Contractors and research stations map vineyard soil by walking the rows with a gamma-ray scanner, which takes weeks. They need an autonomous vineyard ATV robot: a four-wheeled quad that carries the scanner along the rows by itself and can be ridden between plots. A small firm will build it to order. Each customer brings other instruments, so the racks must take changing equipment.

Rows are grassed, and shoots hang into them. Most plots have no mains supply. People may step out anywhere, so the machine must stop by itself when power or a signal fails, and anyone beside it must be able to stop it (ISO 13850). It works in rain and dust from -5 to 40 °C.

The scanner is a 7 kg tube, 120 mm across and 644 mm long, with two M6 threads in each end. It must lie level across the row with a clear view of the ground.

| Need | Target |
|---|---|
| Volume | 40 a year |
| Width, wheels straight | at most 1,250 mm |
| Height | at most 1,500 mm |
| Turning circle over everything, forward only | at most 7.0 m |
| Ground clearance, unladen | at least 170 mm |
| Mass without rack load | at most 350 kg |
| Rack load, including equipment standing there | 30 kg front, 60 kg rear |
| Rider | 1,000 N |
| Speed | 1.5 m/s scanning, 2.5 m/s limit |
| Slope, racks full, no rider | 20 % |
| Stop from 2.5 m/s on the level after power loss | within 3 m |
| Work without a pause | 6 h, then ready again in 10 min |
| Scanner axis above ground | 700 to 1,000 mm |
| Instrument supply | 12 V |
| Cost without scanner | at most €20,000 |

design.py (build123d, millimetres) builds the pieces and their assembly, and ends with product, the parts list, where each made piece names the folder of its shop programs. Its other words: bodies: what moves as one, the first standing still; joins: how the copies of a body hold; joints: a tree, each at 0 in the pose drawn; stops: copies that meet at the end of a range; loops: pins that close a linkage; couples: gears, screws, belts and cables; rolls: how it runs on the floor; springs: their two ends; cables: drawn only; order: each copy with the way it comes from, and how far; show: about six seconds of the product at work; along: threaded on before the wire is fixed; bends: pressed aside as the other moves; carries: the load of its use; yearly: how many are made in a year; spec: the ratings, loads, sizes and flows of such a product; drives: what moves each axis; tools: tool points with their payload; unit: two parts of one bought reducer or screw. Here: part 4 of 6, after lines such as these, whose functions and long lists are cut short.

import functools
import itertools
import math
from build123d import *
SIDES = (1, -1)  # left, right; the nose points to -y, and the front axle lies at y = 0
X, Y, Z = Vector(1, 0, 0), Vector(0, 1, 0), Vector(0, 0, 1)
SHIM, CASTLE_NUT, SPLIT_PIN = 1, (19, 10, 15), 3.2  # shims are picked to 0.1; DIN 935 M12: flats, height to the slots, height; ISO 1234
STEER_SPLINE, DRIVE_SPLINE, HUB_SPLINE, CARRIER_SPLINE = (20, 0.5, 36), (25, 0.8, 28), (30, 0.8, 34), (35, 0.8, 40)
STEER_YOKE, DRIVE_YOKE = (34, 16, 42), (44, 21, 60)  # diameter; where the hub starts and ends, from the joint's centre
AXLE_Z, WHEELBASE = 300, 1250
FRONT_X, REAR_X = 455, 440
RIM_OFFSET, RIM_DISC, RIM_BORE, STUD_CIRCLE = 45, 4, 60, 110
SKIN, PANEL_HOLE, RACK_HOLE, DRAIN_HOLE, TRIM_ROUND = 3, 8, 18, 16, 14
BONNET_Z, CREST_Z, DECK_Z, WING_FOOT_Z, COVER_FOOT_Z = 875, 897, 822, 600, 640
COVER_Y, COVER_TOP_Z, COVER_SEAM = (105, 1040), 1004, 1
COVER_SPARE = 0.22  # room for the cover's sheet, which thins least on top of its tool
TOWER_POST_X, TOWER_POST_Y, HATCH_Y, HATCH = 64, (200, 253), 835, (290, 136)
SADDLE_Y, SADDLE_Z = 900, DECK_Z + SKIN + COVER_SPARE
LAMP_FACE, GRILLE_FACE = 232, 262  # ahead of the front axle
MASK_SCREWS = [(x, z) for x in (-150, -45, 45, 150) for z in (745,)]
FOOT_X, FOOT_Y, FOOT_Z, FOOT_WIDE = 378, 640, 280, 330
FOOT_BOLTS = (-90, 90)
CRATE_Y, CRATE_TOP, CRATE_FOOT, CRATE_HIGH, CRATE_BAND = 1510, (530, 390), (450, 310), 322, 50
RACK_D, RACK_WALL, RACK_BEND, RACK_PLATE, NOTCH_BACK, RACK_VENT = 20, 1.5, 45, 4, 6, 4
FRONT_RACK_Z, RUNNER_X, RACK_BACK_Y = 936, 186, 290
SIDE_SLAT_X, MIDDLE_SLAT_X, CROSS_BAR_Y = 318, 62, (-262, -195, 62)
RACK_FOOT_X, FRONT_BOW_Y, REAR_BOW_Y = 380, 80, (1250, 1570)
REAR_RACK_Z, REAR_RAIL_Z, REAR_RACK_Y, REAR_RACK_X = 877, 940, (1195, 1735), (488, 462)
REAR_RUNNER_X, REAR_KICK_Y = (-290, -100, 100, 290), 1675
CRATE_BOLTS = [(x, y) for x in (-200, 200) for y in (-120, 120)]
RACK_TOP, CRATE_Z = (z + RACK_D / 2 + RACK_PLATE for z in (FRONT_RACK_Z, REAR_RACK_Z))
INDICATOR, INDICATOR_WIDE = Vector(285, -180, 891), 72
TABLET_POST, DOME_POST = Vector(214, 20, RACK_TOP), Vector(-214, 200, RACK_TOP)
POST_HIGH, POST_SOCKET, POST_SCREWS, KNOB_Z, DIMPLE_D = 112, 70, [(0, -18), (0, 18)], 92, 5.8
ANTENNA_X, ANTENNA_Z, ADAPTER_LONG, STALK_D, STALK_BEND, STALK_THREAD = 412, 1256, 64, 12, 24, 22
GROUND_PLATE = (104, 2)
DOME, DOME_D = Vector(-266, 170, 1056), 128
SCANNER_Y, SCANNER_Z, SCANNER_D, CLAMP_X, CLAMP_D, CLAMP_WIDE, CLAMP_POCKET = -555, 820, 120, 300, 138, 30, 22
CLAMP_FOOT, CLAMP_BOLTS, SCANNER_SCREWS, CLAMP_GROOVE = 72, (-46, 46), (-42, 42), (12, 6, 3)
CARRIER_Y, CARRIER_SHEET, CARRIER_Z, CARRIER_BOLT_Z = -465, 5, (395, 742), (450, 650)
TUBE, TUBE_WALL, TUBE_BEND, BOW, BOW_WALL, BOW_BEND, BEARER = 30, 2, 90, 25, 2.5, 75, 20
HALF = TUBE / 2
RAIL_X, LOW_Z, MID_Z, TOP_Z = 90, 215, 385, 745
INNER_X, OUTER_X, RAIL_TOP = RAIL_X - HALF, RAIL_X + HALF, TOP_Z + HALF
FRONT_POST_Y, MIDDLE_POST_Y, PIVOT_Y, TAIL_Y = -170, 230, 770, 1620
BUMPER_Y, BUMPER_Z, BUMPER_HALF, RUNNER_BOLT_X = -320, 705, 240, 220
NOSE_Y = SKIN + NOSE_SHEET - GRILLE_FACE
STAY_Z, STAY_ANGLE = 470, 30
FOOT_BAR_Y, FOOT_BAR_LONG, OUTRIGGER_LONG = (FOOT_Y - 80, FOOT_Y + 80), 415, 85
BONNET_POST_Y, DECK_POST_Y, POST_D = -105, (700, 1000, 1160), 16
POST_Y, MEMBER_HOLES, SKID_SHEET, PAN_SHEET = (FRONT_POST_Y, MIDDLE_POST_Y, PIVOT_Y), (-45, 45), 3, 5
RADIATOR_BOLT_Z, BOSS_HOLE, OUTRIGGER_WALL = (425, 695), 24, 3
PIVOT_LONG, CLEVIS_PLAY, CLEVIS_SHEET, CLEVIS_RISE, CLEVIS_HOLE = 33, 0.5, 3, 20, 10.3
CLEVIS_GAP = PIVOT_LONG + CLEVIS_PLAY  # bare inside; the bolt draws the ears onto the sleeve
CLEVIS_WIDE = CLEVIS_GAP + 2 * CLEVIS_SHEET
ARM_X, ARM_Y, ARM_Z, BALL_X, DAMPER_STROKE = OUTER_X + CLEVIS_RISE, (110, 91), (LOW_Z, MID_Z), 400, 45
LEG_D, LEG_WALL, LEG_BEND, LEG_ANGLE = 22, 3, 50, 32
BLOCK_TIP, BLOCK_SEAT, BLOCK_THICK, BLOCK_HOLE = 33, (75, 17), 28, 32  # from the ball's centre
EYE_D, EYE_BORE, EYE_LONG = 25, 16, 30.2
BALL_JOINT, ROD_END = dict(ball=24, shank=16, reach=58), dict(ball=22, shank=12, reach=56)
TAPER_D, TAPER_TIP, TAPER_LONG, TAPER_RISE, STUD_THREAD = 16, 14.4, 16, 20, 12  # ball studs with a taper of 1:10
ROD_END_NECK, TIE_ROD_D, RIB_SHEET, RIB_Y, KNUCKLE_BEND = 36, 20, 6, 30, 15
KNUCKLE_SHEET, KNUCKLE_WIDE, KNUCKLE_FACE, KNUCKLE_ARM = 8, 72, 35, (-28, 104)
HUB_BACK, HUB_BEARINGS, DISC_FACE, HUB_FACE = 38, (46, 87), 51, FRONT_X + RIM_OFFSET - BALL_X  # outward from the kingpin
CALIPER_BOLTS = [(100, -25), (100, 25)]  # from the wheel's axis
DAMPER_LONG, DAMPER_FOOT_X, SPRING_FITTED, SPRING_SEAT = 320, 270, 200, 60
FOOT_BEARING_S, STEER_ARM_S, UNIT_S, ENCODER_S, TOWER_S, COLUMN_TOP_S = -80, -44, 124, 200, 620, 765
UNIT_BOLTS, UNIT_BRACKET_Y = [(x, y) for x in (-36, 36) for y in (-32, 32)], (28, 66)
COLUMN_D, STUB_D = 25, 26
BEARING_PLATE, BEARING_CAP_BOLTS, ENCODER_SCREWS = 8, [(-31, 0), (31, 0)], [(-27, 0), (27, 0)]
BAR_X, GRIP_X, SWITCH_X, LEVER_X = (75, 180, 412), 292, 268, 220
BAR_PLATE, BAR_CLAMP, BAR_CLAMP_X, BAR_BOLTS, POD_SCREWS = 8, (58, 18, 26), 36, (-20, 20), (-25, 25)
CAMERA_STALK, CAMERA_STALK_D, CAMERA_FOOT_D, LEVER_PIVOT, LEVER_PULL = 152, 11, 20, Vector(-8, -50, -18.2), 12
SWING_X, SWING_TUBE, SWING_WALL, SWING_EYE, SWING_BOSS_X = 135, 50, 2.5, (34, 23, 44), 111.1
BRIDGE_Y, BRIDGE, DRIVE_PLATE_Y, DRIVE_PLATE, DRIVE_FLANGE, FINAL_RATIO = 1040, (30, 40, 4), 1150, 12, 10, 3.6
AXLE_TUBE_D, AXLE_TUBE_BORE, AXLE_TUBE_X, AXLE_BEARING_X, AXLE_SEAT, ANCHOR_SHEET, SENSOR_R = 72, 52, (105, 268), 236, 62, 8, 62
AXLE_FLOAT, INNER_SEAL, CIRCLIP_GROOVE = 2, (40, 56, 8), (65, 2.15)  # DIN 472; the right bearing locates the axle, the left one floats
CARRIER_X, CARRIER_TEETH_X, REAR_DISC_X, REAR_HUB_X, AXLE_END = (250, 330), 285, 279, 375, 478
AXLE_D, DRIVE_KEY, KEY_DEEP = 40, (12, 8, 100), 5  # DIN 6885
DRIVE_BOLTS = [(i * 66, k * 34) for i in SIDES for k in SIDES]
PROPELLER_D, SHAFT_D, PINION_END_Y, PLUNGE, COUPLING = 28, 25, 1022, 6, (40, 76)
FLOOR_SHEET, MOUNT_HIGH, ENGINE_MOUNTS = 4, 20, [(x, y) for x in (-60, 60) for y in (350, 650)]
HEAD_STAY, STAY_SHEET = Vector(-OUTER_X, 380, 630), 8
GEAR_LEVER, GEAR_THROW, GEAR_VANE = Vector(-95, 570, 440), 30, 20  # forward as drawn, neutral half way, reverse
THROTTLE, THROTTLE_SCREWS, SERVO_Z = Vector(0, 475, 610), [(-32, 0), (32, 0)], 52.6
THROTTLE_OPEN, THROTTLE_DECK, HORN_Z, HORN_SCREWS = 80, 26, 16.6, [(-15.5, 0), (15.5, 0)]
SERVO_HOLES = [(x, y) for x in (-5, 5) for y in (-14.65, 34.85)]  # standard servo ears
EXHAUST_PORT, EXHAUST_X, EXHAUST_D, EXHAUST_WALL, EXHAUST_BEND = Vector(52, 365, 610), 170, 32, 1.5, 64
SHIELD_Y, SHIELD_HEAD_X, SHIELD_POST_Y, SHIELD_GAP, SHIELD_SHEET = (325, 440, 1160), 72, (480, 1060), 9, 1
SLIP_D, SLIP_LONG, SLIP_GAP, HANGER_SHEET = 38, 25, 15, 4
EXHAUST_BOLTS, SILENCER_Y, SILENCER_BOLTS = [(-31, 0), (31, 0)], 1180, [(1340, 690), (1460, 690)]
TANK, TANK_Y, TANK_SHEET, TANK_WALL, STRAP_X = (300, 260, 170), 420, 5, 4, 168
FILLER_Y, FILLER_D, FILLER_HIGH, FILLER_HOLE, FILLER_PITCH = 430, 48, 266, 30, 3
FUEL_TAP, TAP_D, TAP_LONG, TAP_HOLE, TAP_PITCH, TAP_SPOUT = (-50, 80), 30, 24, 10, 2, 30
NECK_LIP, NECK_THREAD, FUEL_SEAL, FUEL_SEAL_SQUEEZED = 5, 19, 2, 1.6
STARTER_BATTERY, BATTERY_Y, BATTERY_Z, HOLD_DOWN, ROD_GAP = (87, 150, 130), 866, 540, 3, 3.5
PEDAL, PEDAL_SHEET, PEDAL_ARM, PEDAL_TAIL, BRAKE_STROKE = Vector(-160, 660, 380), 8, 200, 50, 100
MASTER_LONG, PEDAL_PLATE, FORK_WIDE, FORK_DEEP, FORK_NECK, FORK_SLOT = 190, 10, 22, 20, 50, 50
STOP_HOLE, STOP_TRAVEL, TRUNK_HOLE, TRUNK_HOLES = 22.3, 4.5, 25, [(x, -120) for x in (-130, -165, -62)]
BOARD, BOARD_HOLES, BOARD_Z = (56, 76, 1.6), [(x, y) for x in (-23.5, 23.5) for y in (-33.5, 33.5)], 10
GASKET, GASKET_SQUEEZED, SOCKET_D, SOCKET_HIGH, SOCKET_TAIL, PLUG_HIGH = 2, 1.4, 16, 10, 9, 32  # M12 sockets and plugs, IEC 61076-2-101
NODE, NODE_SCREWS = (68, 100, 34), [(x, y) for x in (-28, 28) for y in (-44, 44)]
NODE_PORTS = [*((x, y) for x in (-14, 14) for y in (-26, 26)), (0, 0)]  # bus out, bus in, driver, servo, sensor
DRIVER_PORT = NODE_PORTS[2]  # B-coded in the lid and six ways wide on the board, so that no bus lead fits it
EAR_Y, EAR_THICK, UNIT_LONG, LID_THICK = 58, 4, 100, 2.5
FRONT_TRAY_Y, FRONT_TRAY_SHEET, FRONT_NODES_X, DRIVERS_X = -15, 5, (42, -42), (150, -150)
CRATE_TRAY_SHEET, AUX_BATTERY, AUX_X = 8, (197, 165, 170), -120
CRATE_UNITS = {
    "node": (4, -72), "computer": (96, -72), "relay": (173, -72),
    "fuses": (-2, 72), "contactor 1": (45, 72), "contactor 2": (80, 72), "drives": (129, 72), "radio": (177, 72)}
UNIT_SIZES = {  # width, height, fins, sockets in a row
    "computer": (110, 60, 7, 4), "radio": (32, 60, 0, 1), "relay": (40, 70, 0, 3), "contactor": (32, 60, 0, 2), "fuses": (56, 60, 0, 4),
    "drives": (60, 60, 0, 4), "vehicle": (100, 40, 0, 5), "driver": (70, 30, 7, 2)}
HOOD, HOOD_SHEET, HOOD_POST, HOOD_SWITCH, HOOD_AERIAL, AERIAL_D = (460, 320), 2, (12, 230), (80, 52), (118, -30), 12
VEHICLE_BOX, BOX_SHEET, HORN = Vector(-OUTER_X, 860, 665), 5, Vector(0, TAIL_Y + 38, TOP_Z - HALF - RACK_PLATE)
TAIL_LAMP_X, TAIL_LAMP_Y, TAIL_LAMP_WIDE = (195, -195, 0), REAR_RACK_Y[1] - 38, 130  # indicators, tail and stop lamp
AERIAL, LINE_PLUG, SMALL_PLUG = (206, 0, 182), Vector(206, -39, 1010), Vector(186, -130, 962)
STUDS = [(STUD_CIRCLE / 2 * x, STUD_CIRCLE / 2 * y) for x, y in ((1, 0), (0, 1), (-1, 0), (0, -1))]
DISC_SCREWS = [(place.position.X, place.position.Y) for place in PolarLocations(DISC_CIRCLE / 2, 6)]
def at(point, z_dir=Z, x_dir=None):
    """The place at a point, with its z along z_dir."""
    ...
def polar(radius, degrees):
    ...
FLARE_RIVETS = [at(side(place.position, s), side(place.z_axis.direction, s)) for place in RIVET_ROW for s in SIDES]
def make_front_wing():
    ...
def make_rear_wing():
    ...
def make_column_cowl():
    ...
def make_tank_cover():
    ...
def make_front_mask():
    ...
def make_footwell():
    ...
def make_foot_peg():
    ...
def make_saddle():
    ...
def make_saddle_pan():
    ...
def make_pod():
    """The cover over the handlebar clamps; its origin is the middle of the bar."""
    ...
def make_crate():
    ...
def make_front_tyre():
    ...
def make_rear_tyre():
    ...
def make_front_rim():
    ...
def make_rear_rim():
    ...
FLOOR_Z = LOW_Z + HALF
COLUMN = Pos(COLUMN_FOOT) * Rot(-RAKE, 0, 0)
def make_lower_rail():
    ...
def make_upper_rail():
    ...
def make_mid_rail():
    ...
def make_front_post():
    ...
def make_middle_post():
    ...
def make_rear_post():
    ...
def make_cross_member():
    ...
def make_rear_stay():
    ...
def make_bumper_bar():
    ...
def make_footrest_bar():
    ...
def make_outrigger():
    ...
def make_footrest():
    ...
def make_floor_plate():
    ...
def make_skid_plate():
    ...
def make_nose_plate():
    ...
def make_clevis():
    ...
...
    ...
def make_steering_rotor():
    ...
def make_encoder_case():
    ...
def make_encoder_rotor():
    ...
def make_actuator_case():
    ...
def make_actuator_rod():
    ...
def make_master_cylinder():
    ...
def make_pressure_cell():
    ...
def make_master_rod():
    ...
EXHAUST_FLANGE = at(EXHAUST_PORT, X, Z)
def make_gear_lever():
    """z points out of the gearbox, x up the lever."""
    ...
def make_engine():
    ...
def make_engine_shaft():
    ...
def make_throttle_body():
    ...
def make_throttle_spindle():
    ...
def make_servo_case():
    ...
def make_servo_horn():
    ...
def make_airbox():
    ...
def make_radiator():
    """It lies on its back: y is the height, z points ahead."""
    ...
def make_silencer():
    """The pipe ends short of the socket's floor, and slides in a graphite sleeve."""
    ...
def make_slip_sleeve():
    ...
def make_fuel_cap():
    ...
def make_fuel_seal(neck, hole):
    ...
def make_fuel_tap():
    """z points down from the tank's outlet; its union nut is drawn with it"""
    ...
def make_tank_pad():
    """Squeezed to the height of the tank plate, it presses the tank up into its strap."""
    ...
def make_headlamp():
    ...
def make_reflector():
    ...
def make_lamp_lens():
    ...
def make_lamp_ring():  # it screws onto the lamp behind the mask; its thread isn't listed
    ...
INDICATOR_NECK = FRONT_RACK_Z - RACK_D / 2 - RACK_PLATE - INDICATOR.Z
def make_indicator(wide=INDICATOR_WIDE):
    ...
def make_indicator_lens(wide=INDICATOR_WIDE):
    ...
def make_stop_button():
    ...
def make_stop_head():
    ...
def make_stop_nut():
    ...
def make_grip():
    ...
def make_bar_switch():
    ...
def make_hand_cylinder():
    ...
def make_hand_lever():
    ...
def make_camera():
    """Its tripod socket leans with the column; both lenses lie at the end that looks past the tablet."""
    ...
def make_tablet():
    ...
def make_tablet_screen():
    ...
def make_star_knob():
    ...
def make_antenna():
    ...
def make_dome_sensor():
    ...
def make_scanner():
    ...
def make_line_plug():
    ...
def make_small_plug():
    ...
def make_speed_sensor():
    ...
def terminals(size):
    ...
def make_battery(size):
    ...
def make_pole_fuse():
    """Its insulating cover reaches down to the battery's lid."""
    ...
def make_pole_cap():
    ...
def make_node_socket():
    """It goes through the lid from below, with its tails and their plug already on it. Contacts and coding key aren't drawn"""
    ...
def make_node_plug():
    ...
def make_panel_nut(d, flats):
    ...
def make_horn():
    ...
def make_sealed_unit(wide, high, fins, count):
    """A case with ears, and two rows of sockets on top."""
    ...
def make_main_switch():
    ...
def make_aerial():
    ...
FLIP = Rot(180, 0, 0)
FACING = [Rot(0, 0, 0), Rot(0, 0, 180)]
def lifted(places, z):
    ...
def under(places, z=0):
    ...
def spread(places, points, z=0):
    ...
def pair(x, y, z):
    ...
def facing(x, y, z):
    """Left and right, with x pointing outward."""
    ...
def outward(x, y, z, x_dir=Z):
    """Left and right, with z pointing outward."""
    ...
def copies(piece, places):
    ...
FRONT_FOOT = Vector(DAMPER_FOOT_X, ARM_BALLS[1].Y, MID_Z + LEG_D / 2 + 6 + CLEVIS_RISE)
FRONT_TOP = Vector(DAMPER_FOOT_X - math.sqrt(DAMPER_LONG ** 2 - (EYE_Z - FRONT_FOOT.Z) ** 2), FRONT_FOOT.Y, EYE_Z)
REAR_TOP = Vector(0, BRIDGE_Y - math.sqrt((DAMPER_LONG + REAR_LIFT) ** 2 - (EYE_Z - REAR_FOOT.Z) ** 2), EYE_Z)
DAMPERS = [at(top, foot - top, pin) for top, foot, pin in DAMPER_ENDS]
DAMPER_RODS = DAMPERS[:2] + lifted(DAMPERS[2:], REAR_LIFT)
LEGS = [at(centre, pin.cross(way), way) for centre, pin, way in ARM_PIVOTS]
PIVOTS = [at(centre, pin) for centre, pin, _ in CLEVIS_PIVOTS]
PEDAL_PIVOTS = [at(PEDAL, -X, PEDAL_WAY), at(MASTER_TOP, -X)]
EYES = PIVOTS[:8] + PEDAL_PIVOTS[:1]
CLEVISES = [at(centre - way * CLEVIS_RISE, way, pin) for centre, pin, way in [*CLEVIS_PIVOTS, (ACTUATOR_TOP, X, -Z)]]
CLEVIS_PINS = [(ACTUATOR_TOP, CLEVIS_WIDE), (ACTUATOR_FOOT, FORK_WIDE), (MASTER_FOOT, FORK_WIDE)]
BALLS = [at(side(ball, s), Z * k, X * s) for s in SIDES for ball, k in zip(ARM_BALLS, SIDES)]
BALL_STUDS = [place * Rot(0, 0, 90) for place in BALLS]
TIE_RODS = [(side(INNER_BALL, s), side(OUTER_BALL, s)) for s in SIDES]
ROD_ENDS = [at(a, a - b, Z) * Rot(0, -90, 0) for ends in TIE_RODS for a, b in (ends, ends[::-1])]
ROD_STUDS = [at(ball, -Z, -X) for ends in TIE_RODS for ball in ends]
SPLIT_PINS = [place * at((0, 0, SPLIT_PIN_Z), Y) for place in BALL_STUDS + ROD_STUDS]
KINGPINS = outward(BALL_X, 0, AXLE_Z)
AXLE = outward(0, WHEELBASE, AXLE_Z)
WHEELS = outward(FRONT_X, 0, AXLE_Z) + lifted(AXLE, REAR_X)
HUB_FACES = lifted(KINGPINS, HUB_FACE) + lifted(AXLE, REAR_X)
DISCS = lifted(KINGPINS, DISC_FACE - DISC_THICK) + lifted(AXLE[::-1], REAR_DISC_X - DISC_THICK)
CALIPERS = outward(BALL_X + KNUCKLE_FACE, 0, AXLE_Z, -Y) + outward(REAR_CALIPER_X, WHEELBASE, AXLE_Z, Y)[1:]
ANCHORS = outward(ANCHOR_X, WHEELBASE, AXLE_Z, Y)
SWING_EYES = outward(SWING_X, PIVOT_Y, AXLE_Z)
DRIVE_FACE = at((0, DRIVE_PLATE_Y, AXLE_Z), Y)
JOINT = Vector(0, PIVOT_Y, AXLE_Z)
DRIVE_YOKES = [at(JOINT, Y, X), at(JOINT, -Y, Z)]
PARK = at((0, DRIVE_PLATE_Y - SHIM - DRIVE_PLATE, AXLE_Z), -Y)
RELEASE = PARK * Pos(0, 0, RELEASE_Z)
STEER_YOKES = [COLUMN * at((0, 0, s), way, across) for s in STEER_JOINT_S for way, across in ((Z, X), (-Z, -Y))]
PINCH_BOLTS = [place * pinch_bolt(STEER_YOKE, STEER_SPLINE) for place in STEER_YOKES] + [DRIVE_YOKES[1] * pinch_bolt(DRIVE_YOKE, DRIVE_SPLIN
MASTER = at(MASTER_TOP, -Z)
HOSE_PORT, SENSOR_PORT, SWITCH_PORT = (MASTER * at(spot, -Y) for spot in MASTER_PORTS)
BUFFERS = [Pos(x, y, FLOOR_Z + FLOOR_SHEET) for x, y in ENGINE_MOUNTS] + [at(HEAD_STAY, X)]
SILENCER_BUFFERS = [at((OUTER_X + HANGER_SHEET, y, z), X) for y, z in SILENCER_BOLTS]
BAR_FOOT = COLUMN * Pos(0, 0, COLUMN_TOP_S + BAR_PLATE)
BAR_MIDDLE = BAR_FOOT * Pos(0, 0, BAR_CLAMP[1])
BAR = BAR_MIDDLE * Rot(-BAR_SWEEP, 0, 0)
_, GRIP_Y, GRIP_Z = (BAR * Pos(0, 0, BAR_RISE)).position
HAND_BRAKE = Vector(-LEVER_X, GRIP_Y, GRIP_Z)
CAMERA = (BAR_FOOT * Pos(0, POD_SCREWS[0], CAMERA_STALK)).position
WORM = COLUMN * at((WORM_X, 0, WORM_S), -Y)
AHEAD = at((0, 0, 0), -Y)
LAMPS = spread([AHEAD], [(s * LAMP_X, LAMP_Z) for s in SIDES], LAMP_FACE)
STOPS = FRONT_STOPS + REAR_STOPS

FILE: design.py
RACK_HALVES = [Pos(0, 0, FRONT_RACK_Z) * Rot(0, turn, 0) for turn in (0, 180)]
RACK_UNDER = FRONT_RACK_Z - RACK_D / 2 - RACK_PLATE
RACK_FEET = pair(RACK_FOOT_X, FRONT_BOW_Y, CREST_Z) + [place for y in REAR_BOW_Y for place in pair(RACK_FOOT_X, y, DECK_Z)]
CLAMPS = [at((s * CLAMP_X, SCANNER_Y, SCANNER_Z), X * s, Y * s) for s in SIDES]
CARRIER_BOLTS = [place for z in CARRIER_BOLT_Z for place in outward(OUTER_X, BUMPER_Y, z)]
BRACKET_BOLTS = [place for y in UNIT_BRACKET_Y for place in outward(OUTER_X, y, MID_Z)]
RADIATOR_BOLTS = spread([AHEAD], [(s * RAIL_X, z) for s in SIDES for z in RADIATOR_BOLT_Z], HALF - FRONT_POST_Y)
SKID_BOLTS = [Pos(x, y, FLOOR_Z) for y in POST_Y for x in MEMBER_HOLES]
AIRBOX_BOLTS = [Pos(x, PIVOT_Y, RAIL_TOP) for x in MEMBER_HOLES]
TOWER_POSTS = [pair(TOWER_POST_X, y, tower_top(y)) for y in TOWER_POST_Y]
SHIELD_POSTS = [Pos(EXHAUST_X, y, EXHAUST_PORT.Z + EXHAUST_D / 2) for y in SHIELD_POST_Y]
PANEL_SCREWS = [
    *spread([AHEAD], MASK_SCREWS, GRILLE_FACE),
    *pair(RAIL_X, BONNET_POST_Y, BONNET_Z + SKIN),
    *(place for y in DECK_POST_Y[:2] for place in pair(RAIL_X, y, SADDLE_Z)),
    *(place for y in TOWER_POST_Y for place in pair(TOWER_POST_X, y, COVER_TOP_Z + SKIN + COVER_SPARE)),
    BAR_FOOT * Pos(0, POD_SCREWS[1], 6),
]
PEG_SCREWS = spread(pair(FOOT_X, FOOT_Y, FOOT_Z), [(x, 0) for x in FOOT_BOLTS])
RUNNER_BOLTS = pair(RUNNER_BOLT_X, BUMPER_Y, BUMPER_Z + HALF)
BEARER_BOLTS = lifted(RACK_FEET[2:], REAR_RACK_Z - RACK_D / 2 - DECK_Z + 2)
TANK_PLACE = Pos(0, TANK_Y, RAIL_TOP + TANK_SHEET)
FILLER, OUTLET = TANK_PLACE * Pos(0, FILLER_Y - TANK_Y, FILLER_HIGH), TANK_PLACE * Pos(*FUEL_TAP, -TAP_LONG) * FLIP
TRAY = Pos(0, CRATE_Y, CRATE_Z + SKIN + CRATE_TRAY_SHEET)
UNITS = {name: TRAY * Pos(*spot) for name, spot in CRATE_UNITS.items()}
DRIVERS = [Pos(x, FRONT_TRAY_Y, RAIL_TOP + FRONT_TRAY_SHEET) for x in DRIVERS_X]
NODES = [Pos(x, FRONT_TRAY_Y, RAIL_TOP + FRONT_TRAY_SHEET) for x in FRONT_NODES_X] + [UNITS["node"]]
NODE_SOCKETS = spread(NODES, [p for p in NODE_PORTS if p != DRIVER_PORT], LID_Z)
DRIVER_SOCKETS = spread(NODES, [DRIVER_PORT], LID_Z)
ROOF = TRAY * Pos(0, 0, HOOD_POST[1])
BOX = at(VEHICLE_BOX, -X, Z) * Pos(0, 0, BOX_SHEET)
TAIL_TABS = [Pos(x, TAIL_LAMP_Y, REAR_RAIL_Z - RACK_D / 2 - RACK_PLATE) * FACING[1] for x in TAIL_LAMP_X]
TABS = [*pair(INDICATOR.X, INDICATOR.Y, RACK_UNDER), *TAIL_TABS, Pos(HORN)]
*INDICATORS, TAIL_LAMP = lifted(TABS[:5], -INDICATOR_NECK)
STRAP = Pos(0, FILLER_Y, RAIL_TOP + TANK_SHEET)
BATTERIES = [Pos(0, BATTERY_Y, BATTERY_Z), TRAY * Pos(AUX_X, 0) * Rot(0, 0, 90)]
BATTERY_TOPS = [place * Pos(0, 0, size[2]) for place, size in zip(BATTERIES, (STARTER_BATTERY, AUX_BATTERY))]
POLE_FUSES, POLE_CAPS = ([BATTERIES[0] * Pos(terminals(STARTER_BATTERY)[k]), BATTERIES[1] * Pos(terminals(AUX_BATTERY)[1 - k])] for k in (0, 1))
BATTERY_RODS = spread(BATTERY_TOPS[:1], battery_rods(STARTER_BATTERY)) + spread(BATTERY_TOPS[1:], battery_rods(AUX_BATTERY))

FASTENERS = {
    "Pivot bolt": ("ISO4017 M10x55", lifted(PIVOTS, CLEVIS_GAP / 2 + CLEVIS_SHEET) + lifted(PEDAL_PIVOTS, PIVOT_LONG / 2 + 2)),
    "Pivot nut": ("ISO7040 M10", under(PIVOTS, -CLEVIS_GAP / 2 - CLEVIS_SHEET)),
    "Pedal washer": ("ISO7089 M10", lifted(PEDAL_PIVOTS, PIVOT_LONG / 2)),
    "Ball lock nut": ("ISO4035 M16", [place * at((-BLOCK_TIP, 0, 0), X) for place in BALLS]),
    "Ball nut": ("DIN935 M12 castle nut", lifted(BALL_STUDS, STUD_NUT)),
    "Rod lock nut": ("ISO4035 M12", [place * at((-ROD_END_NECK, 0, 0), X) for place in ROD_ENDS[1::2]]),
    "Inner lock nut": ("DIN439 M12 thin nut, left-hand thread", [place * at((-ROD_END_NECK, 0, 0), X) for place in ROD_ENDS[::2]]),
    "Rod end nut": ("DIN935 M12 castle nut", lifted(ROD_STUDS, STUD_NUT)),
    "Spindle washer": ("ISO7089 M20", lifted(KINGPINS, HUB_BEARINGS[1] + 12)),
    "Spindle nut": ("ISO7040 M20", lifted(KINGPINS, HUB_BEARINGS[1] + 15)),
    "Disc screw": ("Shoulder-screw M8x20, 10.9, for brake discs, shoulder 10 x 3.8", under(spread(DISCS, DISC_SCREWS))),
    "Caliper bolt": ("ISO4017 M8x20", under(spread(CALIPERS, CALIPER_BOLTS), -KNUCKLE_SHEET)),
    "Wheel stud": ("ROD M10x35", spread(HUB_FACES, STUDS, 18)),
    "Wheel nut": ("ISO7040 M10", spread(HUB_FACES, STUDS, RIM_DISC)),
    "Axle washer": ("ISO7089 M20", lifted(AXLE, REAR_X + 6)),
    "Axle nut": ("ISO7040 M20", lifted(AXLE, REAR_X + 9)),
    "Sensor nut": ("ISO4035 M12x1", under(spread(ANCHORS[:1], [(SENSOR_R, 0)]))),
    "Swing bolt": ("ISO4017 M12x80", lifted(SWING_EYES, SWING_X - SWING_BOSS_X + 3)),
    "Drive bolt": ("ISO4762 M10x20", spread([DRIVE_FACE], DRIVE_BOLTS, DRIVE_FLANGE)),
    "Parking screw": ("ISO4762 M8x25", spread([DRIVE_FACE], PARK_BOLTS)),
    "Cap screw": ("ISO4762 M8x25", spread([COLUMN], BEARING_CAP_BOLTS, FOOT_BEARING_S + 16)),
    "Unit bolt": ("ISO4017 M8x16", under(spread([COLUMN], UNIT_BOLTS, UNIT_S - 4))),
    "Bracket bolt": ("ISO4017 M8x45", BRACKET_BOLTS),
    "Bracket nut": ("ISO7040 M8", under(BRACKET_BOLTS, -TUBE - SHIM - 4)),
    "Pinch bolt": ("ISO4762 M8x25", PINCH_BOLTS),
    "Encoder screw": ("ISO4762 M4x10", spread([COLUMN], ENCODER_SCREWS, ENCODER_S + 3)),
    "Bar screw": ("ISO4762 M8x45", spread([BAR_MIDDLE], [(s * BAR_CLAMP_X, y) for s in SIDES for y in BAR_BOLTS], BAR_CLAMP[1])),
    "Stalk bolt": ("ISO4017 M10x25", under([BAR_FOOT * Pos(0, POD_SCREWS[0], -BAR_PLATE)])),
    "Mount bolt": ("ISO4017 M8x12", under(BUFFERS[:4], -FLOOR_SHEET)),
    "Stay bolt": ("ISO4017 M8x16", under(BUFFERS[4:], -STAY_SHEET)),
    "Exhaust screw": ("ISO4762 M8x20", spread([EXHAUST_FLANGE], EXHAUST_BOLTS, 6)),
    "Shield screw": ("ISO7380 M6x8", lifted(SHIELD_POSTS, SHIELD_GAP + SHIELD_SHEET)),
    "Silencer bolt": ("ISO4017 M8x12", under(SILENCER_BUFFERS, -HANGER_SHEET)),
    "Radiator bolt": ("ISO4017 M6x45", lifted(RADIATOR_BOLTS, 5)),
    "Radiator nut": ("ISO7040 M6", under(RADIATOR_BOLTS, -TUBE)),
    "Airbox bolt": ("ISO4017 M6x45", lifted(AIRBOX_BOLTS, 5)),
    "Airbox nut": ("ISO7040 M6", under(AIRBOX_BOLTS, -TUBE)),
    "Skid screw": ("ISO7380 M6x45", under(SKID_BOLTS, -TUBE - SKID_SHEET)),
    "Skid nut": ("ISO7040 M6", SKID_BOLTS),
    "Servo screw": ("TAPPING 2.9x9.5", under(spread([Pos(THROTTLE)], SERVO_HOLES, SERVO_Z - 2.5))),
    "Horn screw": ("ISO4762 M3x8", spread([Pos(THROTTLE)], HORN_SCREWS, SERVO_Z - HORN_Z + 2)),
    "Throttle screw": ("ISO4762 M5x12", spread([Pos(THROTTLE)], THROTTLE_SCREWS, THROTTLE_DECK + 4)),
    "Strap screw": ("ISO4762 M5x10", spread([STRAP], [(s * STRAP_X, 0) for s in SIDES], 2)),
    "Starter rod": ("ROD M6x155", lifted(BATTERY_RODS[:2], 13)),
    "Battery rod": ("ROD M6x190", lifted(BATTERY_RODS[2:], 12.5)),
    "Battery nut": ("ISO7040 M6", lifted(BATTERY_RODS, HOLD_DOWN) + under(BATTERY_RODS[:2], -STARTER_BATTERY[2] - 3)),
    "Case screw": ("ISO4762 M5x10", spread([*DRIVERS, *NODES[:2], *UNITS.values(), BOX], [(0, s * EAR_Y) for s in SIDES], EAR_THICK)),
    "Board screw": ("TAPPING 2.9x9.5", spread(NODES, BOARD_HOLES, BOARD_Z + BOARD[2])),
    "Lid screw": ("TAPPING 2.9x9.5", spread(NODES, NODE_SCREWS, LID_Z + LID_THICK)),
    "Panel screw": ("ISO7380 M6x16", lifted(PANEL_SCREWS, 1.6)),
    "Saddle screw": ("ISO7380 M6x20", pair(RAIL_X, DECK_POST_Y[2], SADDLE_Z + PAN_SHEET)),
    "Peg screw": ("ISO7380 M8x25", lifted(PEG_SCREWS, SKIN + 3)),
    "Peg nut": ("ISO7040 M8", under(PEG_SCREWS, -4)),
    "Runner bolt": ("ISO4017 M8x45", lifted(RUNNER_BOLTS, RACK_PLATE)),
    "Runner nut": ("ISO7040 M8", under(RUNNER_BOLTS, -TUBE)),
    "Front rack bolt": ("ISO4017 M8x70", pair(RACK_FOOT_X, FRONT_BOW_Y, RACK_UNDER + RACK_PLATE)),
    "Rear rack bolt": ("ISO4017 M8x90", BEARER_BOLTS),
    "Rack nut": ("ISO7040 M8", under(RACK_FEET, SKIN - TUBE)),
    "Indicator nut": ("ISO7040 M8", lifted(TABS, RACK_PLATE)),
    "Post screw": ("ISO4762 M6x16", under(spread([Pos(TABLET_POST)], POST_SCREWS, -RACK_PLATE))),
    "Dock screw": ("ISO7380 M6x16", spread([DOCK], POST_SCREWS, 3)),
    "Tablet screw": ("ISO4762 M4x10", under(spread([DOCK * TABLET_SEAT], VESA_HOLES, -3))),
    "Stalk nut": ("ISO4035 M12", [Pos(DOME_POST), *under([Pos(DOME_POST)], -RACK_PLATE), at(DOME - DOME_WAY * DOME_D / 2, -DOME_WAY)]),
    "Carrier bolt": ("ISO4017 M8x50", lifted(CARRIER_BOLTS, CARRIER_SHEET)),
    "Carrier nut": ("ISO7040 M8", under(CARRIER_BOLTS, -TUBE)),
    "Clamp bolt": ("ISO4017 M8x25", under(spread(pair(CLAMP_MIDDLE, SCANNER_Y, CARRIER_Z[1] - CARRIER_SHEET), [(0, y) for y in CLAMP_BOLTS]))),
    "Scanner screw": ("ISO7380 M6x20", spread(CLAMPS, [(x, 0) for x in SCANNER_SCREWS], CLAMP_WIDE)),
    "Crate screw": ("ROD M6x40", spread([TRAY], CRATE_BOLTS, 14)),
    "Hood screw": ("ISO7380 M6x12", spread([ROOF], CRATE_BOLTS, HOOD_SHEET)),
    "Crate nut": ("ISO7040 M6", under(spread([Pos(0, CRATE_Y, CRATE_Z - RACK_PLATE)], CRATE_BOLTS))),
}


def fasteners(name):
    standard, places = FASTENERS[name]
    return copies(make_standard(standard), places)


if __name__ == "__main__":
    assembly = Compound(children=[
        *copies(make_lower_rail(), pair(RAIL_X, 0, 0)),  # Lower rail
        *copies(make_upper_rail(), [at((s * RAIL_X, NOSE_Y, TOP_Z), Z, Y) for s in SIDES]),  # Upper rail

        *copies(make_mid_rail(), [at((s * RAIL_X, 0, MID_Z), Z, Y) for s in SIDES]),  # Mid rail
        *copies(make_front_post(), [at((s * RAIL_X, FRONT_POST_Y, FLOOR_Z), Y, Z) for s in SIDES]),  # Front post
        *copies(make_middle_post(), [at((s * RAIL_X, MIDDLE_POST_Y, FLOOR_Z), Y, Z) for s in SIDES]),  # Middle post
        *copies(make_rear_post(), [at((s * RAIL_X, PIVOT_Y, FLOOR_Z), Y, Z) for s in SIDES]),  # Rear post
        *copies(make_cross_member(), [Pos(0, y, LOW_Z) for y in POST_Y] + [Pos(0, y, TOP_Z) for y in (FRONT_TOP.Y, PIVOT_Y, REAR_TOP.Y, TAIL_Y)]),  # Cross member
        *copies(make_rear_stay(), [at((s * RAIL_X, PIVOT_Y + HALF, STAY_Z), X, (0, *polar(1, STAY_ANGLE))) for s in SIDES]),  # Rear stay
        Pos(0, BUMPER_Y, BUMPER_Z) * make_bumper_bar(),  # Bumper bar
        *copies(make_footrest_bar(), [place for y in FOOT_BAR_Y for place in facing(OUTER_X, y, LOW_Z)]),  # Footrest bar
        *copies(make_outrigger(), facing(OUTER_X, FRONT_TOP.Y, TOP_Z) + facing(OUTER_X, ACTUATOR_TOP.Y, TOP_Z)[1:]),  # Outrigger
        *copies(make_footrest(), [at((s * FOOT_X, FOOT_Y, FOOT_Z), Z, Y) for s in SIDES]),  # Footrest
        Pos(0, 0, FLOOR_Z) * make_floor_plate(),  # Floor plate
        at((0, 0, LOW_Z - HALF), Z, Y) * make_skid_plate(),  # Skid plate
        at((0, NOSE_Y, 0), -Y) * make_nose_plate(),  # Nose plate
        *copies(make_clevis(), CLEVISES),  # Clevis
        *copies(make_pivot_boss(), outward(OUTER_X, PIVOT_Y, AXLE_Z)),  # Pivot boss
        Pos(0, FRONT_BOW_Y, 0) * make_front_bow(),  # Front bow
        *copies(make_rear_bow(), [Pos(0, y, 0) for y in REAR_BOW_Y]),  # Rear bow
        *copies(make_bonnet_post(), pair(RAIL_X, BONNET_POST_Y, RAIL_TOP)),  # Bonnet post
        *copies(make_deck_post(), [place for y in DECK_POST_Y for place in pair(RAIL_X, y, RAIL_TOP)]),  # Deck post
        BATTERIES[0] * make_battery_tray(),  # Battery tray
        *copies(make_battery_stop(), [BATTERIES[0] * turn for turn in FACING]),  # Battery stop
        at(HEAD_STAY - X * STAY_SHEET, X) * make_head_stay(),  # Head stay
        Pos(0, FILLER_Y, RAIL_TOP) * make_tank_plate(),  # Tank plate
        Pos(0, FRONT_TRAY_Y, RAIL_TOP) * make_front_tray(),  # Front tray
        BOX * Pos(0, 0, -BOX_SHEET) * make_box_plate(),  # Box plate
        at((OUTER_X, 0, 0), X) * make_silencer_hanger(),  # Silencer hanger
        *copies(make_arm_leg(), LEGS[:2] + LEGS[4:6]),  # Arm leg
        *copies(make_upper_leg(), LEGS[2:4] + LEGS[6:]),  # Upper leg
        *copies(make_pivot_eye(), lifted(EYES, -EYE_LONG / 2)),  # Pivot eye
        *copies(make_bush(14, EYE_BORE, 12, 22, 1), lifted([place * turn for place in EYES for turn in (Pos(), FLIP)], EYE_LONG / 2)),  # Pivot bush
        *copies(make_pivot_sleeve(), lifted(PIVOTS + PEDAL_PIVOTS, -PIVOT_LONG / 2)),  # Pivot sleeve
        *copies(make_arm_block(), BALLS),  # Arm block
        *copies(make_damper_seat(), facing(DAMPER_FOOT_X, FRONT_FOOT.Y, MID_Z + LEG_D / 2)),  # Damper seat
        *copies(make_ball_housing(**BALL_JOINT), BALLS),  # Ball housing
        *copies(make_ball_stud(**BALL_JOINT), BALL_STUDS),  # Ball stud
        Pos(BALL_X, 0, AXLE_Z) * make_left_knuckle(),  # Left knuckle
        Pos(-BALL_X, 0, AXLE_Z) * make_right_knuckle(),  # Right knuckle
        *copies(make_knuckle_rib(), [at((s * BALL_X, k * RIB_Y + s * RIB_SHEET / 2, AXLE_Z), Y * -s, X * s) for s in SIDES for k in SIDES]),  # Knuckle rib
        *copies(make_taper_seat(), lifted(BALL_STUDS + ROD_STUDS, TAPER_RISE)),  # Taper seat
        *copies(make_split_pin(), SPLIT_PINS),  # Split pin
        *copies(make_spindle(), KINGPINS),  # Spindle
        *copies(make_front_hub(), KINGPINS),  # Front hub
        *copies(make_inner_ring(25, 47, 12), [place * Pos(0, 0, z) for place in KINGPINS for z in HUB_BEARINGS]),  # Hub inner ring
        *copies(make_outer_ring(25, 47, 12), [place * Pos(0, 0, z) for place in KINGPINS for z in HUB_BEARINGS]),  # Hub outer ring
        *copies(make_bearing_spacer(), lifted(KINGPINS, HUB_BEARINGS[0] + 12)),  # Bearing spacer
        *copies(make_shaft_seal(32, 47, 7), under(KINGPINS, HUB_BACK + 7)),  # Hub seal
        *copies(make_hub_cap(), lifted(KINGPINS, HUB_FACE + 6)),  # Hub cap
        *copies(make_brake_disc(), DISCS[:3]),  # Brake disc
        *copies(make_caliper(), CALIPERS),  # Caliper
        *copies(make_damper_body(), DAMPERS),  # Damper body
        *copies(make_damper_rod(), DAMPER_RODS),  # Damper rod
        *copies(make_damper_foot(), DAMPER_RODS),  # Damper foot
        *copies(make_bump_rubber(), DAMPER_RODS),  # Bump rubber
        *copies(make_front_spring(), lifted(DAMPERS[:2], SPRING_SEAT)),  # Front spring
        *copies(make_rear_spring(), lifted(DAMPERS[2:], SPRING_SEAT)),  # Rear spring
        *copies(make_front_tyre(), WHEELS[:2]),  # Front tyre
        *copies(make_front_rim(), WHEELS[:2]),  # Front rim
        *copies(make_rear_tyre(), WHEELS[2:]),  # Rear tyre
        *copies(make_rear_rim(), WHEELS[2:]),  # Rear rim
        COLUMN * Pos(0, 0, FOOT_BEARING_S - BEARING_PLATE) * make_bearing_plate(),  # Bearing plate
        COLUMN * Pos(0, 0, FOOT_BEARING_S) * make_bearing_cap(),  # Bearing cap
        COLUMN * Pos(0, 0, FOOT_BEARING_S) * make_inner_ring(20, 42, 12),  # Column inner ring
        COLUMN * Pos(0, 0, FOOT_BEARING_S) * make_outer_ring(20, 42, 12),  # Column outer ring
        COLUMN * Pos(0, 0, FOOT_BEARING_S + 12) * make_shaft_seal(STUB_D, 34, 4),  # Column seal
        COLUMN * make_steering_stub(),  # Steering stub
        STEER_ARM_PLACE * make_steering_arm(),  # Steering arm
        COLUMN * Pos(0, 0, FOOT_BEARING_S + 18) * Rot(0, 0, -90) * make_stop_lug(),  # Stop lug
        COLUMN * make_steering_bracket(),  # Steering bracket
        *copies(make_large_washer(8.2, 14, SHIM), under(BRACKET_BOLTS, -TUBE)),  # Bracket shim
        *copies(make_yoke(STEER_YOKE, STEER_SPLINE), STEER_YOKES),  # Steering yoke
        *copies(make_joint_cross(STEER_YOKE), STEER_YOKES[::2]),  # Steering cross
        COLUMN * make_steering_unit(),  # Steering unit
        COLUMN * make_steering_shaft(),  # Steering shaft
        WORM * make_steering_rotor(),  # Steering rotor
        COLUMN * Pos(0, 0, ENCODER_S) * make_encoder_case(),  # Encoder case
        COLUMN * Pos(0, 0, ENCODER_S) * make_encoder_rotor(),  # Encoder rotor
        COLUMN * make_steering_tower(),  # Steering tower
        COLUMN * Pos(0, 0, TOWER_S) * make_tower_collar(),  # Tower collar
        *copies(make_cowl_post(), TOWER_POSTS[0]),  # Cowl post
        *copies(make_cover_post(), TOWER_POSTS[1]),  # Cover post
        COLUMN * Pos(0, 0, TOWER_S + 20) * make_bush(25.2, 28, 21.5, 35, 1.5),  # Column bush
        COLUMN * make_steering_column(),  # Steering column
        BAR_FOOT * Pos(0, 0, -BAR_PLATE) * make_bar_plate(),  # Bar plate
        *copies(make_bar_clamp(), [BAR_MIDDLE * at((s * BAR_CLAMP_X, 0, 0), X * k) for k in SIDES for s in SIDES]),  # Bar clamp
        *copies(make_tie_rod(), lifted([at(a, b - a, Z) for a, b in TIE_RODS], ROD_END_NECK)),  # Tie rod
        *copies(make_ball_housing(**ROD_END), ROD_ENDS[1::2]),  # Rod end
        *copies(make_ball_housing(**ROD_END), ROD_ENDS[::2]),  # Inner rod end
        *copies(make_ball_stud(**ROD_END), ROD_STUDS[1::2]),  # Rod end stud
        *copies(make_ball_stud(**ROD_END), ROD_STUDS[::2]),  # Inner stud
        BAR * make_handlebar(),  # Handlebar
        *copies(make_grip(), outward(GRIP_X, GRIP_Y, GRIP_Z)),  # Grip
        *copies(make_bar_switch(), pair(SWITCH_X, GRIP_Y, GRIP_Z)),  # Bar switch
        Pos(HAND_BRAKE) * make_hand_cylinder(),  # Hand cylinder
        Pos(HAND_BRAKE + LEVER_PIVOT) * make_hand_lever(),  # Hand lever
        Pos(BAR.position) * make_pod(),  # Pod
        BAR_FOOT * Pos(0, POD_SCREWS[0]) * make_camera_stalk(),  # Camera stalk
        Pos(CAMERA) * make_camera(),  # Camera
        *copies(make_swing_beam(), [at((s * SWING_X, PIVOT_Y, AXLE_Z), Z, Y) for s in SIDES]),  # Swing beam
        Pos(0, BRIDGE_Y, AXLE_Z + (SWING_TUBE + BRIDGE[0]) / 2) * make_swing_bridge(),  # Swing bridge
        *copies(make_swing_eye(), lifted(SWING_EYES, -SWING_EYE[2] / 2)),  # Swing eye
        *copies(make_bush(20, 23, 16.5, 30, 1.5), lifted([place * turn for place in SWING_EYES for turn in (Pos(), FLIP)], SWING_EYE[2] / 2)),  # Swing bush
        *copies(make_swing_sleeve(), lifted(SWING_EYES, SWING_BOSS_X - SWING_X)),  # Swing sleeve
        *copies(make_large_washer(13, 37, 3), lifted(SWING_EYES, SWING_X - SWING_BOSS_X)),  # Swing washer
        *copies(make_axle_tube(), AXLE),  # Axle tube
        DRIVE_FACE * Pos(0, 0, -SHIM) * FLIP * make_drive_plate(),  # Drive plate
        *copies(make_large_washer(10.2, 22, SHIM), under(spread([DRIVE_FACE], DRIVE_BOLTS))),  # Drive shim
        *copies(make_anchor_plate(), ANCHORS),  # Anchor plate
        ANCHORS[0] * Pos(SENSOR_R, 0) * make_speed_sensor(),  # Speed sensor
        AXLE[0] * make_rear_axle(),  # Rear axle
        *copies(make_inner_ring(35, 62, 14), lifted(AXLE, AXLE_BEARING_X)),  # Axle inner ring
        *copies(make_outer_ring(35, 62, 14), lifted(AXLE, AXLE_BEARING_X)),  # Axle outer ring
        *copies(make_shaft_seal(50, AXLE_SEAT, 7), lifted(AXLE, AXLE_TUBE_X[1] - 7)),  # Shaft seal
        *copies(make_shaft_seal(*INNER_SEAL), under(AXLE, AXLE_BEARING_X - AXLE_FLOAT)),  # Inner seal
        AXLE[1] * Pos(0, 0, AXLE_BEARING_X - AXLE_FLOAT) * make_large_washer(50, AXLE_SEAT - 0.2, AXLE_FLOAT),  # Support ring
        AXLE[1] * Pos(0, 0, CARRIER_X[0]) * make_circlip(),  # Circlip
        Pos(0, WHEELBASE, AXLE_Z + AXLE_D / 2 - KEY_DEEP) * make_drive_key(),  # Drive key
        *copies(make_disc_carrier(), AXLE),  # Disc carrier
        DISCS[3] * make_encoder_ring(),  # Encoder ring
        *copies(make_axle_spacer(), lifted(AXLE, CARRIER_X[1])),  # Axle spacer
        *copies(make_rear_hub(), AXLE),  # Rear hub
        AXLE[1] * make_final_drive_case(),  # Final drive case
        AXLE[1] * make_crown_wheel(),  # Crown wheel
        at((0, WHEELBASE, AXLE_Z), -Y, Z) * make_pinion(),  # Pinion
        PARK * make_parking_brake(),  # Parking brake
        PARK * Rot(0, 0, 90) * make_parking_rotor(),  # Parking rotor
        RELEASE * make_release_lever(),  # Release lever
        at((0, PINION_END_Y - (PLUNGE + COUPLING[1]) / 2, AXLE_Z), Y, Z) * make_pinion_coupling(),  # Pinion coupling
        at(JOINT, Y, Z) * make_propeller_shaft(),  # Propeller shaft
        DRIVE_YOKES[0] * make_yoke(DRIVE_YOKE, DRIVE_SPLINE, pinched=False),  # Slip yoke
        DRIVE_YOKES[1] * make_yoke(DRIVE_YOKE, DRIVE_SPLINE),  # Yoke
        at(JOINT, Y) * make_joint_cross(DRIVE_YOKE),  # Joint cross
        at((-OUTER_X - PEDAL_PLATE, 0, 0), X) * make_pedal_plate(),  # Pedal plate
        *copies(make_pedal_boss(), lifted(PEDAL_PIVOTS, PEDAL.X + OUTER_X + PEDAL_PLATE)),  # Pedal boss
        PEDAL_PIVOTS[0] * make_pedal(),  # Pedal
        PEDAL_PIVOTS[0] * at((148, 14, 0), Y) * make_pedal_pad(),  # Pedal pad
        at(ACTUATOR_TOP, -Z, -X) * make_actuator_case(),  # Actuator case
        at(ACTUATOR_TOP, -Z, -X) * make_actuator_rod(),  # Actuator rod
        at(ACTUATOR_FOOT, -Z, -X) * make_brake_fork(),  # Brake fork
        MASTER * make_master_cylinder(),  # Master cylinder
        MASTER * make_master_rod(),  # Master rod
        SENSOR_PORT * make_pressure_cell(),  # Pressure sensor
        SWITCH_PORT * make_pressure_cell(),  # Stop lamp switch
        at(ACTUATOR_TOP - X * CLEVIS_WIDE / 2, -X) * make_clevis_pin(CLEVIS_WIDE),  # Top pin
        *copies(make_clevis_pin(FORK_WIDE), [at(foot - X * FORK_WIDE / 2, -X) for foot in (ACTUATOR_FOOT, MASTER_FOOT)]),  # Fork pin
        *copies(make_pin_clip(), [at(centre + X * (grip / 2 + 0.3), X, Y) for centre, grip in CLEVIS_PINS]),  # Pin clip
        Pos() * make_engine(),  # Engine
        at(JOINT, Y) * make_engine_shaft(),  # Engine shaft
        at(GEAR_LEVER, -X, Z) * make_gear_lever(),  # Gear lever
        *copies(make_buffer(40), BUFFERS),  # Engine mount
        Pos(THROTTLE) * make_throttle_body(),  # Throttle body
        Pos(THROTTLE) * make_throttle_spindle(),  # Throttle spindle
        Pos(THROTTLE) * make_servo_bracket(),  # Servo bracket
        Pos(THROTTLE + Z * SERVO_Z) * make_servo_case(),  # Servo case
        Pos(THROTTLE + Z * SERVO_Z) * make_servo_horn(),  # Servo horn
        Pos(THROTTLE) * make_airbox(),  # Airbox
        AHEAD * Pos(0, 0, HALF - FRONT_POST_Y) * make_radiator(),  # Radiator
        Pos() * make_exhaust_pipe(),  # Exhaust pipe
        EXHAUST_FLANGE * make_exhaust_flange(),  # Exhaust flange
        *copies(make_shield_post(), SHIELD_POSTS),  # Shield post
        Pos(EXHAUST_X, 0, EXHAUST_PORT.Z) * make_heat_shield(),  # Heat shield
        at((EXHAUST_X, SILENCER_Y, EXHAUST_PORT.Z), Y) * make_silencer(),  # Silencer
        at((EXHAUST_X, SILENCER_Y, EXHAUST_PORT.Z), Y) * make_slip_sleeve(),  # Slip sleeve
        *copies(make_buffer(30), SILENCER_BUFFERS),  # Silencer mount
        TANK_PLACE * make_fuel_tank(),  # Fuel tank
        FILLER * make_fuel_cap(),  # Fuel cap
        FILLER * Pos(0, 0, FUEL_SEAL_SQUEEZED - FUEL_SEAL) * make_fuel_seal(FILLER_D, FILLER_HOLE),  # Cap seal
        OUTLET * make_fuel_tap(),  # Fuel tap
        OUTLET * Pos(0, 0, FUEL_SEAL_SQUEEZED - FUEL_SEAL) * make_fuel_seal(TAP_D, TAP_HOLE),  # Tap seal
        *copies(make_tank_pad(), [place for y in (FILLER_Y - 75, FILLER_Y + 62) for place in pair(RAIL_X, y, RAIL_TOP)]),  # Tank pad
        STRAP * make_tank_strap(),  # Tank strap
        BATTERIES[0] * make_battery(STARTER_BATTERY),  # Starter battery
        BATTERY_TOPS[0] * Rot(0, 0, 90) * make_starter_strap(),  # Starter strap
        Pos() * make_front_wing(),  # Front wing
        Pos() * make_rear_wing(),  # Rear wing
        *copies(make_push_rivet(), FLARE_RIVETS),  # Flare rivet
        Pos() * make_tank_cover(),  # Tank cover
        Pos() * make_column_cowl(),  # Column cowl
        AHEAD * make_front_mask(),  # Front mask
        *copies(make_large_washer(6.4, 18, 1.6), PANEL_SCREWS),  # Panel washer
        *copies(make_footwell(), pair(FOOT_X, FOOT_Y, FOOT_Z)),  # Footwell
        *copies(make_foot_peg(), [at((s * FOOT_X, FOOT_Y, FOOT_Z + SKIN), Z, Y) for s in SIDES]),  # Foot peg
        Pos(0, SADDLE_Y, SADDLE_Z) * make_saddle_pan(),  # Saddle pan
        Pos(0, SADDLE_Y, SADDLE_Z + PAN_SHEET) * make_saddle(),  # Saddle
        *copies(make_headlamp(), LAMPS),  # Headlamp
        *copies(make_reflector(), LAMPS),  # Reflector
        *copies(make_lamp_lens(), LAMPS),  # Lamp lens
        *copies(make_lamp_ring(), under(LAMPS, -SKIN)),  # Lamp ring
        *copies(make_stop_button(), STOPS),  # Stop button
        *copies(make_stop_head(), STOPS),  # Stop head
        *copies(make_stop_nut(), under(STOPS, -SKIN)),  # Stop nut
        *copies(make_front_runner(), pair(RUNNER_X, 0, FRONT_RACK_Z)),  # Front runner
        *copies(make_tube_plug(), [at((s * RUNNER_X, RUNNER[0][1], FRONT_RACK_Z), Y) for s in SIDES]),  # Tube plug
        *copies(make_side_hoop(), RACK_HALVES),  # Side hoop
        *copies(make_side_slat(), RACK_HALVES),  # Side slat
        *copies(make_cross_bar(), [Pos(0, y, FRONT_RACK_Z) for y in CROSS_BAR_Y]),  # Cross bar
        *copies(make_middle_slat(), pair(MIDDLE_SLAT_X, 0, FRONT_RACK_Z)),  # Middle slat
        *copies(make_runner_foot(), facing(RUNNER_BOLT_X, BUMPER_Y, BUMPER_Z + HALF)),  # Runner foot
        *copies(make_rack_foot(), facing(RACK_FOOT_X, FRONT_BOW_Y, RACK_UNDER)),  # Rack foot
        *copies(make_rack_spacer(), lifted(RACK_FEET, SKIN)),  # Rack spacer
        *copies(make_indicator_tab(), TABS),  # Indicator tab
        *copies(make_indicator(), INDICATORS),  # Indicator
        *copies(make_indicator_lens(), INDICATORS),  # Indicator lens
        TAIL_LAMP * make_indicator(TAIL_LAMP_WIDE),  # Tail lamp
        TAIL_LAMP * make_indicator_lens(TAIL_LAMP_WIDE),  # Tail lens
        Pos(HORN) * make_horn(),  # Horn
        *copies(make_post_plate(), [Pos(post - Z * RACK_PLATE) * turn for post, turn in zip((TABLET_POST, DOME_POST), FACING)]),  # Post plate
        *copies(make_rear_hoop(), [at((0, REAR_RACK_Y[0], REAR_RACK_Z), (X * s).cross(REAR_RISE), X * s) for s in SIDES]),  # Rear hoop
        *copies(make_rear_runner(), [Pos(x, REAR_RACK_Y[0], REAR_RACK_Z) for x in REAR_RUNNER_X]),  # Rear runner
        *copies(make_rack_bearer(), [Pos(0, y, REAR_RACK_Z - RACK_D / 2 - BEARER / 2) for y in REAR_BOW_Y]),  # Rack bearer
        *copies(make_crush_sleeve(), under(BRACKET_BOLTS + CARRIER_BOLTS + RUNNER_BOLTS + lifted(RACK_FEET, SKIN))),  # Crush sleeve
        *copies(make_small_sleeve(), under(RADIATOR_BOLTS + SKID_BOLTS + AIRBOX_BOLTS)),  # Small sleeve
        *copies(make_bearer_sleeve(), under(BEARER_BOLTS)),  # Bearer sleeve
        *copies(make_crate_slat(), [Pos(0, CRATE_Y + y, CRATE_Z - RACK_PLATE) for _, y in CRATE_BOLTS[:2]]),  # Crate slat
        Pos(TABLET_POST) * make_tablet_post(),  # Tablet post
        at(TABLET_POST + (14.95, 0, KNOB_Z), X) * make_star_knob(),  # Star knob
        DOCK * make_tablet_stem(),  # Tablet stem
        DOCK * make_tablet_dock(),  # Tablet dock
        DOCK * TABLET_SEAT * make_tablet(),  # Tablet
        DOCK * TABLET_SEAT * make_tablet_screen(),  # Tablet screen
        Pos(LINE_PLUG) * make_line_plug(),  # Line plug
        at(SMALL_PLUG, Y) * make_small_plug(),  # Small plug
        Pos(STALK_ROOT) * make_antenna_stalk(),  # Antenna stalk
        Pos(ANTENNA_X, STALK_ROOT.Y, ANTENNA_Z - ADAPTER_LONG) * make_antenna_adapter(),  # Antenna adapter
        Pos(ANTENNA_X, STALK_ROOT.Y, ANTENNA_Z) * make_ground_plate(),  # Ground plate
        Pos(ANTENNA_X, STALK_ROOT.Y, ANTENNA_Z + GROUND_PLATE[1]) * make_antenna(),  # Antenna
        Pos(DOME_POST) * make_dome_stalk(),  # Dome stalk
        Pos(DOME) * make_dome_sensor(),  # Dome sensor
        at((0, CARRIER_Y, 0), Z, -Y) * make_scanner_carrier(),  # Scanner carrier
        *copies(make_carrier_stay(), [at((x, 0, 0), X) for x in (OUTER_X, -OUTER_X - CARRIER_SHEET)]),  # Carrier stay
        *copies(make_scanner_foot(), facing(CLAMP_MIDDLE, SCANNER_Y, CARRIER_Z[1])),  # Scanner foot
        *copies(make_scanner_clamp(), CLAMPS),  # Scanner clamp
        at((0, SCANNER_Y, SCANNER_Z), X) * make_scanner(),  # Scanner
        Pos(0, CRATE_Y, CRATE_Z) * make_crate(),  # Crate

        TRAY * Pos(0, 0, -CRATE_TRAY_SHEET) * make_crate_tray(),  # Crate tray
        *copies(make_grommet(), spread([TRAY], TRUNK_HOLES)),  # Grommet
        BATTERIES[1] * make_battery(AUX_BATTERY),  # Second battery
        BATTERY_TOPS[1] * Rot(0, 0, 90) * make_battery_strap(),  # Battery strap
        UNITS["computer"] * make_sealed_unit(*UNIT_SIZES["computer"]),  # Computer
        UNITS["radio"] * make_sealed_unit(*UNIT_SIZES["radio"]),  # Radio stop
        UNITS["relay"] * make_sealed_unit(*UNIT_SIZES["relay"]),  # Safety relay
        *copies(make_sealed_unit(*UNIT_SIZES["contactor"]), [UNITS["contactor 1"], UNITS["contactor 2"]]),  # Contactor
        UNITS["fuses"] * make_sealed_unit(*UNIT_SIZES["fuses"]),  # Fuse box
        UNITS["drives"] * make_sealed_unit(*UNIT_SIZES["drives"]),  # Drive fuse box
        BOX * make_sealed_unit(*UNIT_SIZES["vehicle"]),  # Vehicle fuse box
        *copies(make_hood_post(), spread([TRAY], CRATE_BOLTS)),  # Hood post
        ROOF * make_rain_hood(),  # Rain hood
        ROOF * Pos(*HOOD_SWITCH) * make_main_switch(),  # Main switch
        ROOF * Pos(*HOOD_SWITCH, HOOD_SHEET) * make_panel_nut(22, 27),  # Switch nut
        ROOF * Pos(*HOOD_AERIAL, HOOD_SHEET) * make_aerial(),  # Aerial
        ROOF * Pos(*HOOD_AERIAL) * FLIP * make_panel_nut(AERIAL_D, 17),  # Aerial nut
        *copies(make_sealed_unit(*UNIT_SIZES["driver"]), DRIVERS),  # Motor driver
        *copies(make_node_case(), NODES),  # Node case
        *copies(make_node_board(), lifted(NODES, BOARD_Z)),  # Node board
        *copies(make_node_gasket(), lifted(NODES, NODE[2])),  # Node gasket
        *copies(make_node_lid(), lifted(NODES, LID_Z)),  # Node lid
        *copies(make_node_socket(), NODE_SOCKETS),  # Node socket
        *copies(make_panel_nut(SOCKET_D, 19), lifted(NODE_SOCKETS, LID_THICK)),  # Socket nut
        *copies(make_node_plug(), lifted(NODE_SOCKETS, SOCKET_HIGH)),  # Node plug
        *copies(make_node_socket(), DRIVER_SOCKETS),  # Driver socket
        *copies(make_panel_nut(SOCKET_D, 19), lifted(DRIVER_SOCKETS, LID_THICK)),  # Driver socket nut
        *copies(make_node_plug(), lifted(DRIVER_SOCKETS, SOCKET_HIGH)),  # Driver plug
        *copies(make_pole_fuse(), POLE_FUSES),  # Pole fuse
        *copies(make_pole_cap(), POLE_CAPS),  # Pole cap
        *fasteners("Pivot bolt"),  # Pivot bolt
        *fasteners("Pivot nut"),  # Pivot nut
        *fasteners("Pedal washer"),  # Pedal washer
        *fasteners("Ball lock nut"),  # Ball lock nut
        *fasteners("Ball nut"),  # Ball nut
        *fasteners("Rod lock nut"),  # Rod lock nut
        *fasteners("Inner lock nut"),  # Inner lock nut
        *fasteners("Rod end nut"),  # Rod end nut
        *fasteners("Spindle washer"),  # Spindle washer
        *fasteners("Spindle nut"),  # Spindle nut
        *fasteners("Disc screw"),  # Disc screw
        *fasteners("Caliper bolt"),  # Caliper bolt
        *fasteners("Wheel stud"),  # Wheel stud
        *fasteners("Wheel nut"),  # Wheel nut
        *fasteners("Axle washer"),  # Axle washer
        *fasteners("Axle nut"),  # Axle nut
        *fasteners("Sensor nut"),  # Sensor nut
        *fasteners("Swing bolt"),  # Swing bolt
        *fasteners("Drive bolt"),  # Drive bolt
        *fasteners("Parking screw"),  # Parking screw
        *fasteners("Cap screw"),  # Cap screw
        *fasteners("Unit bolt"),  # Unit bolt
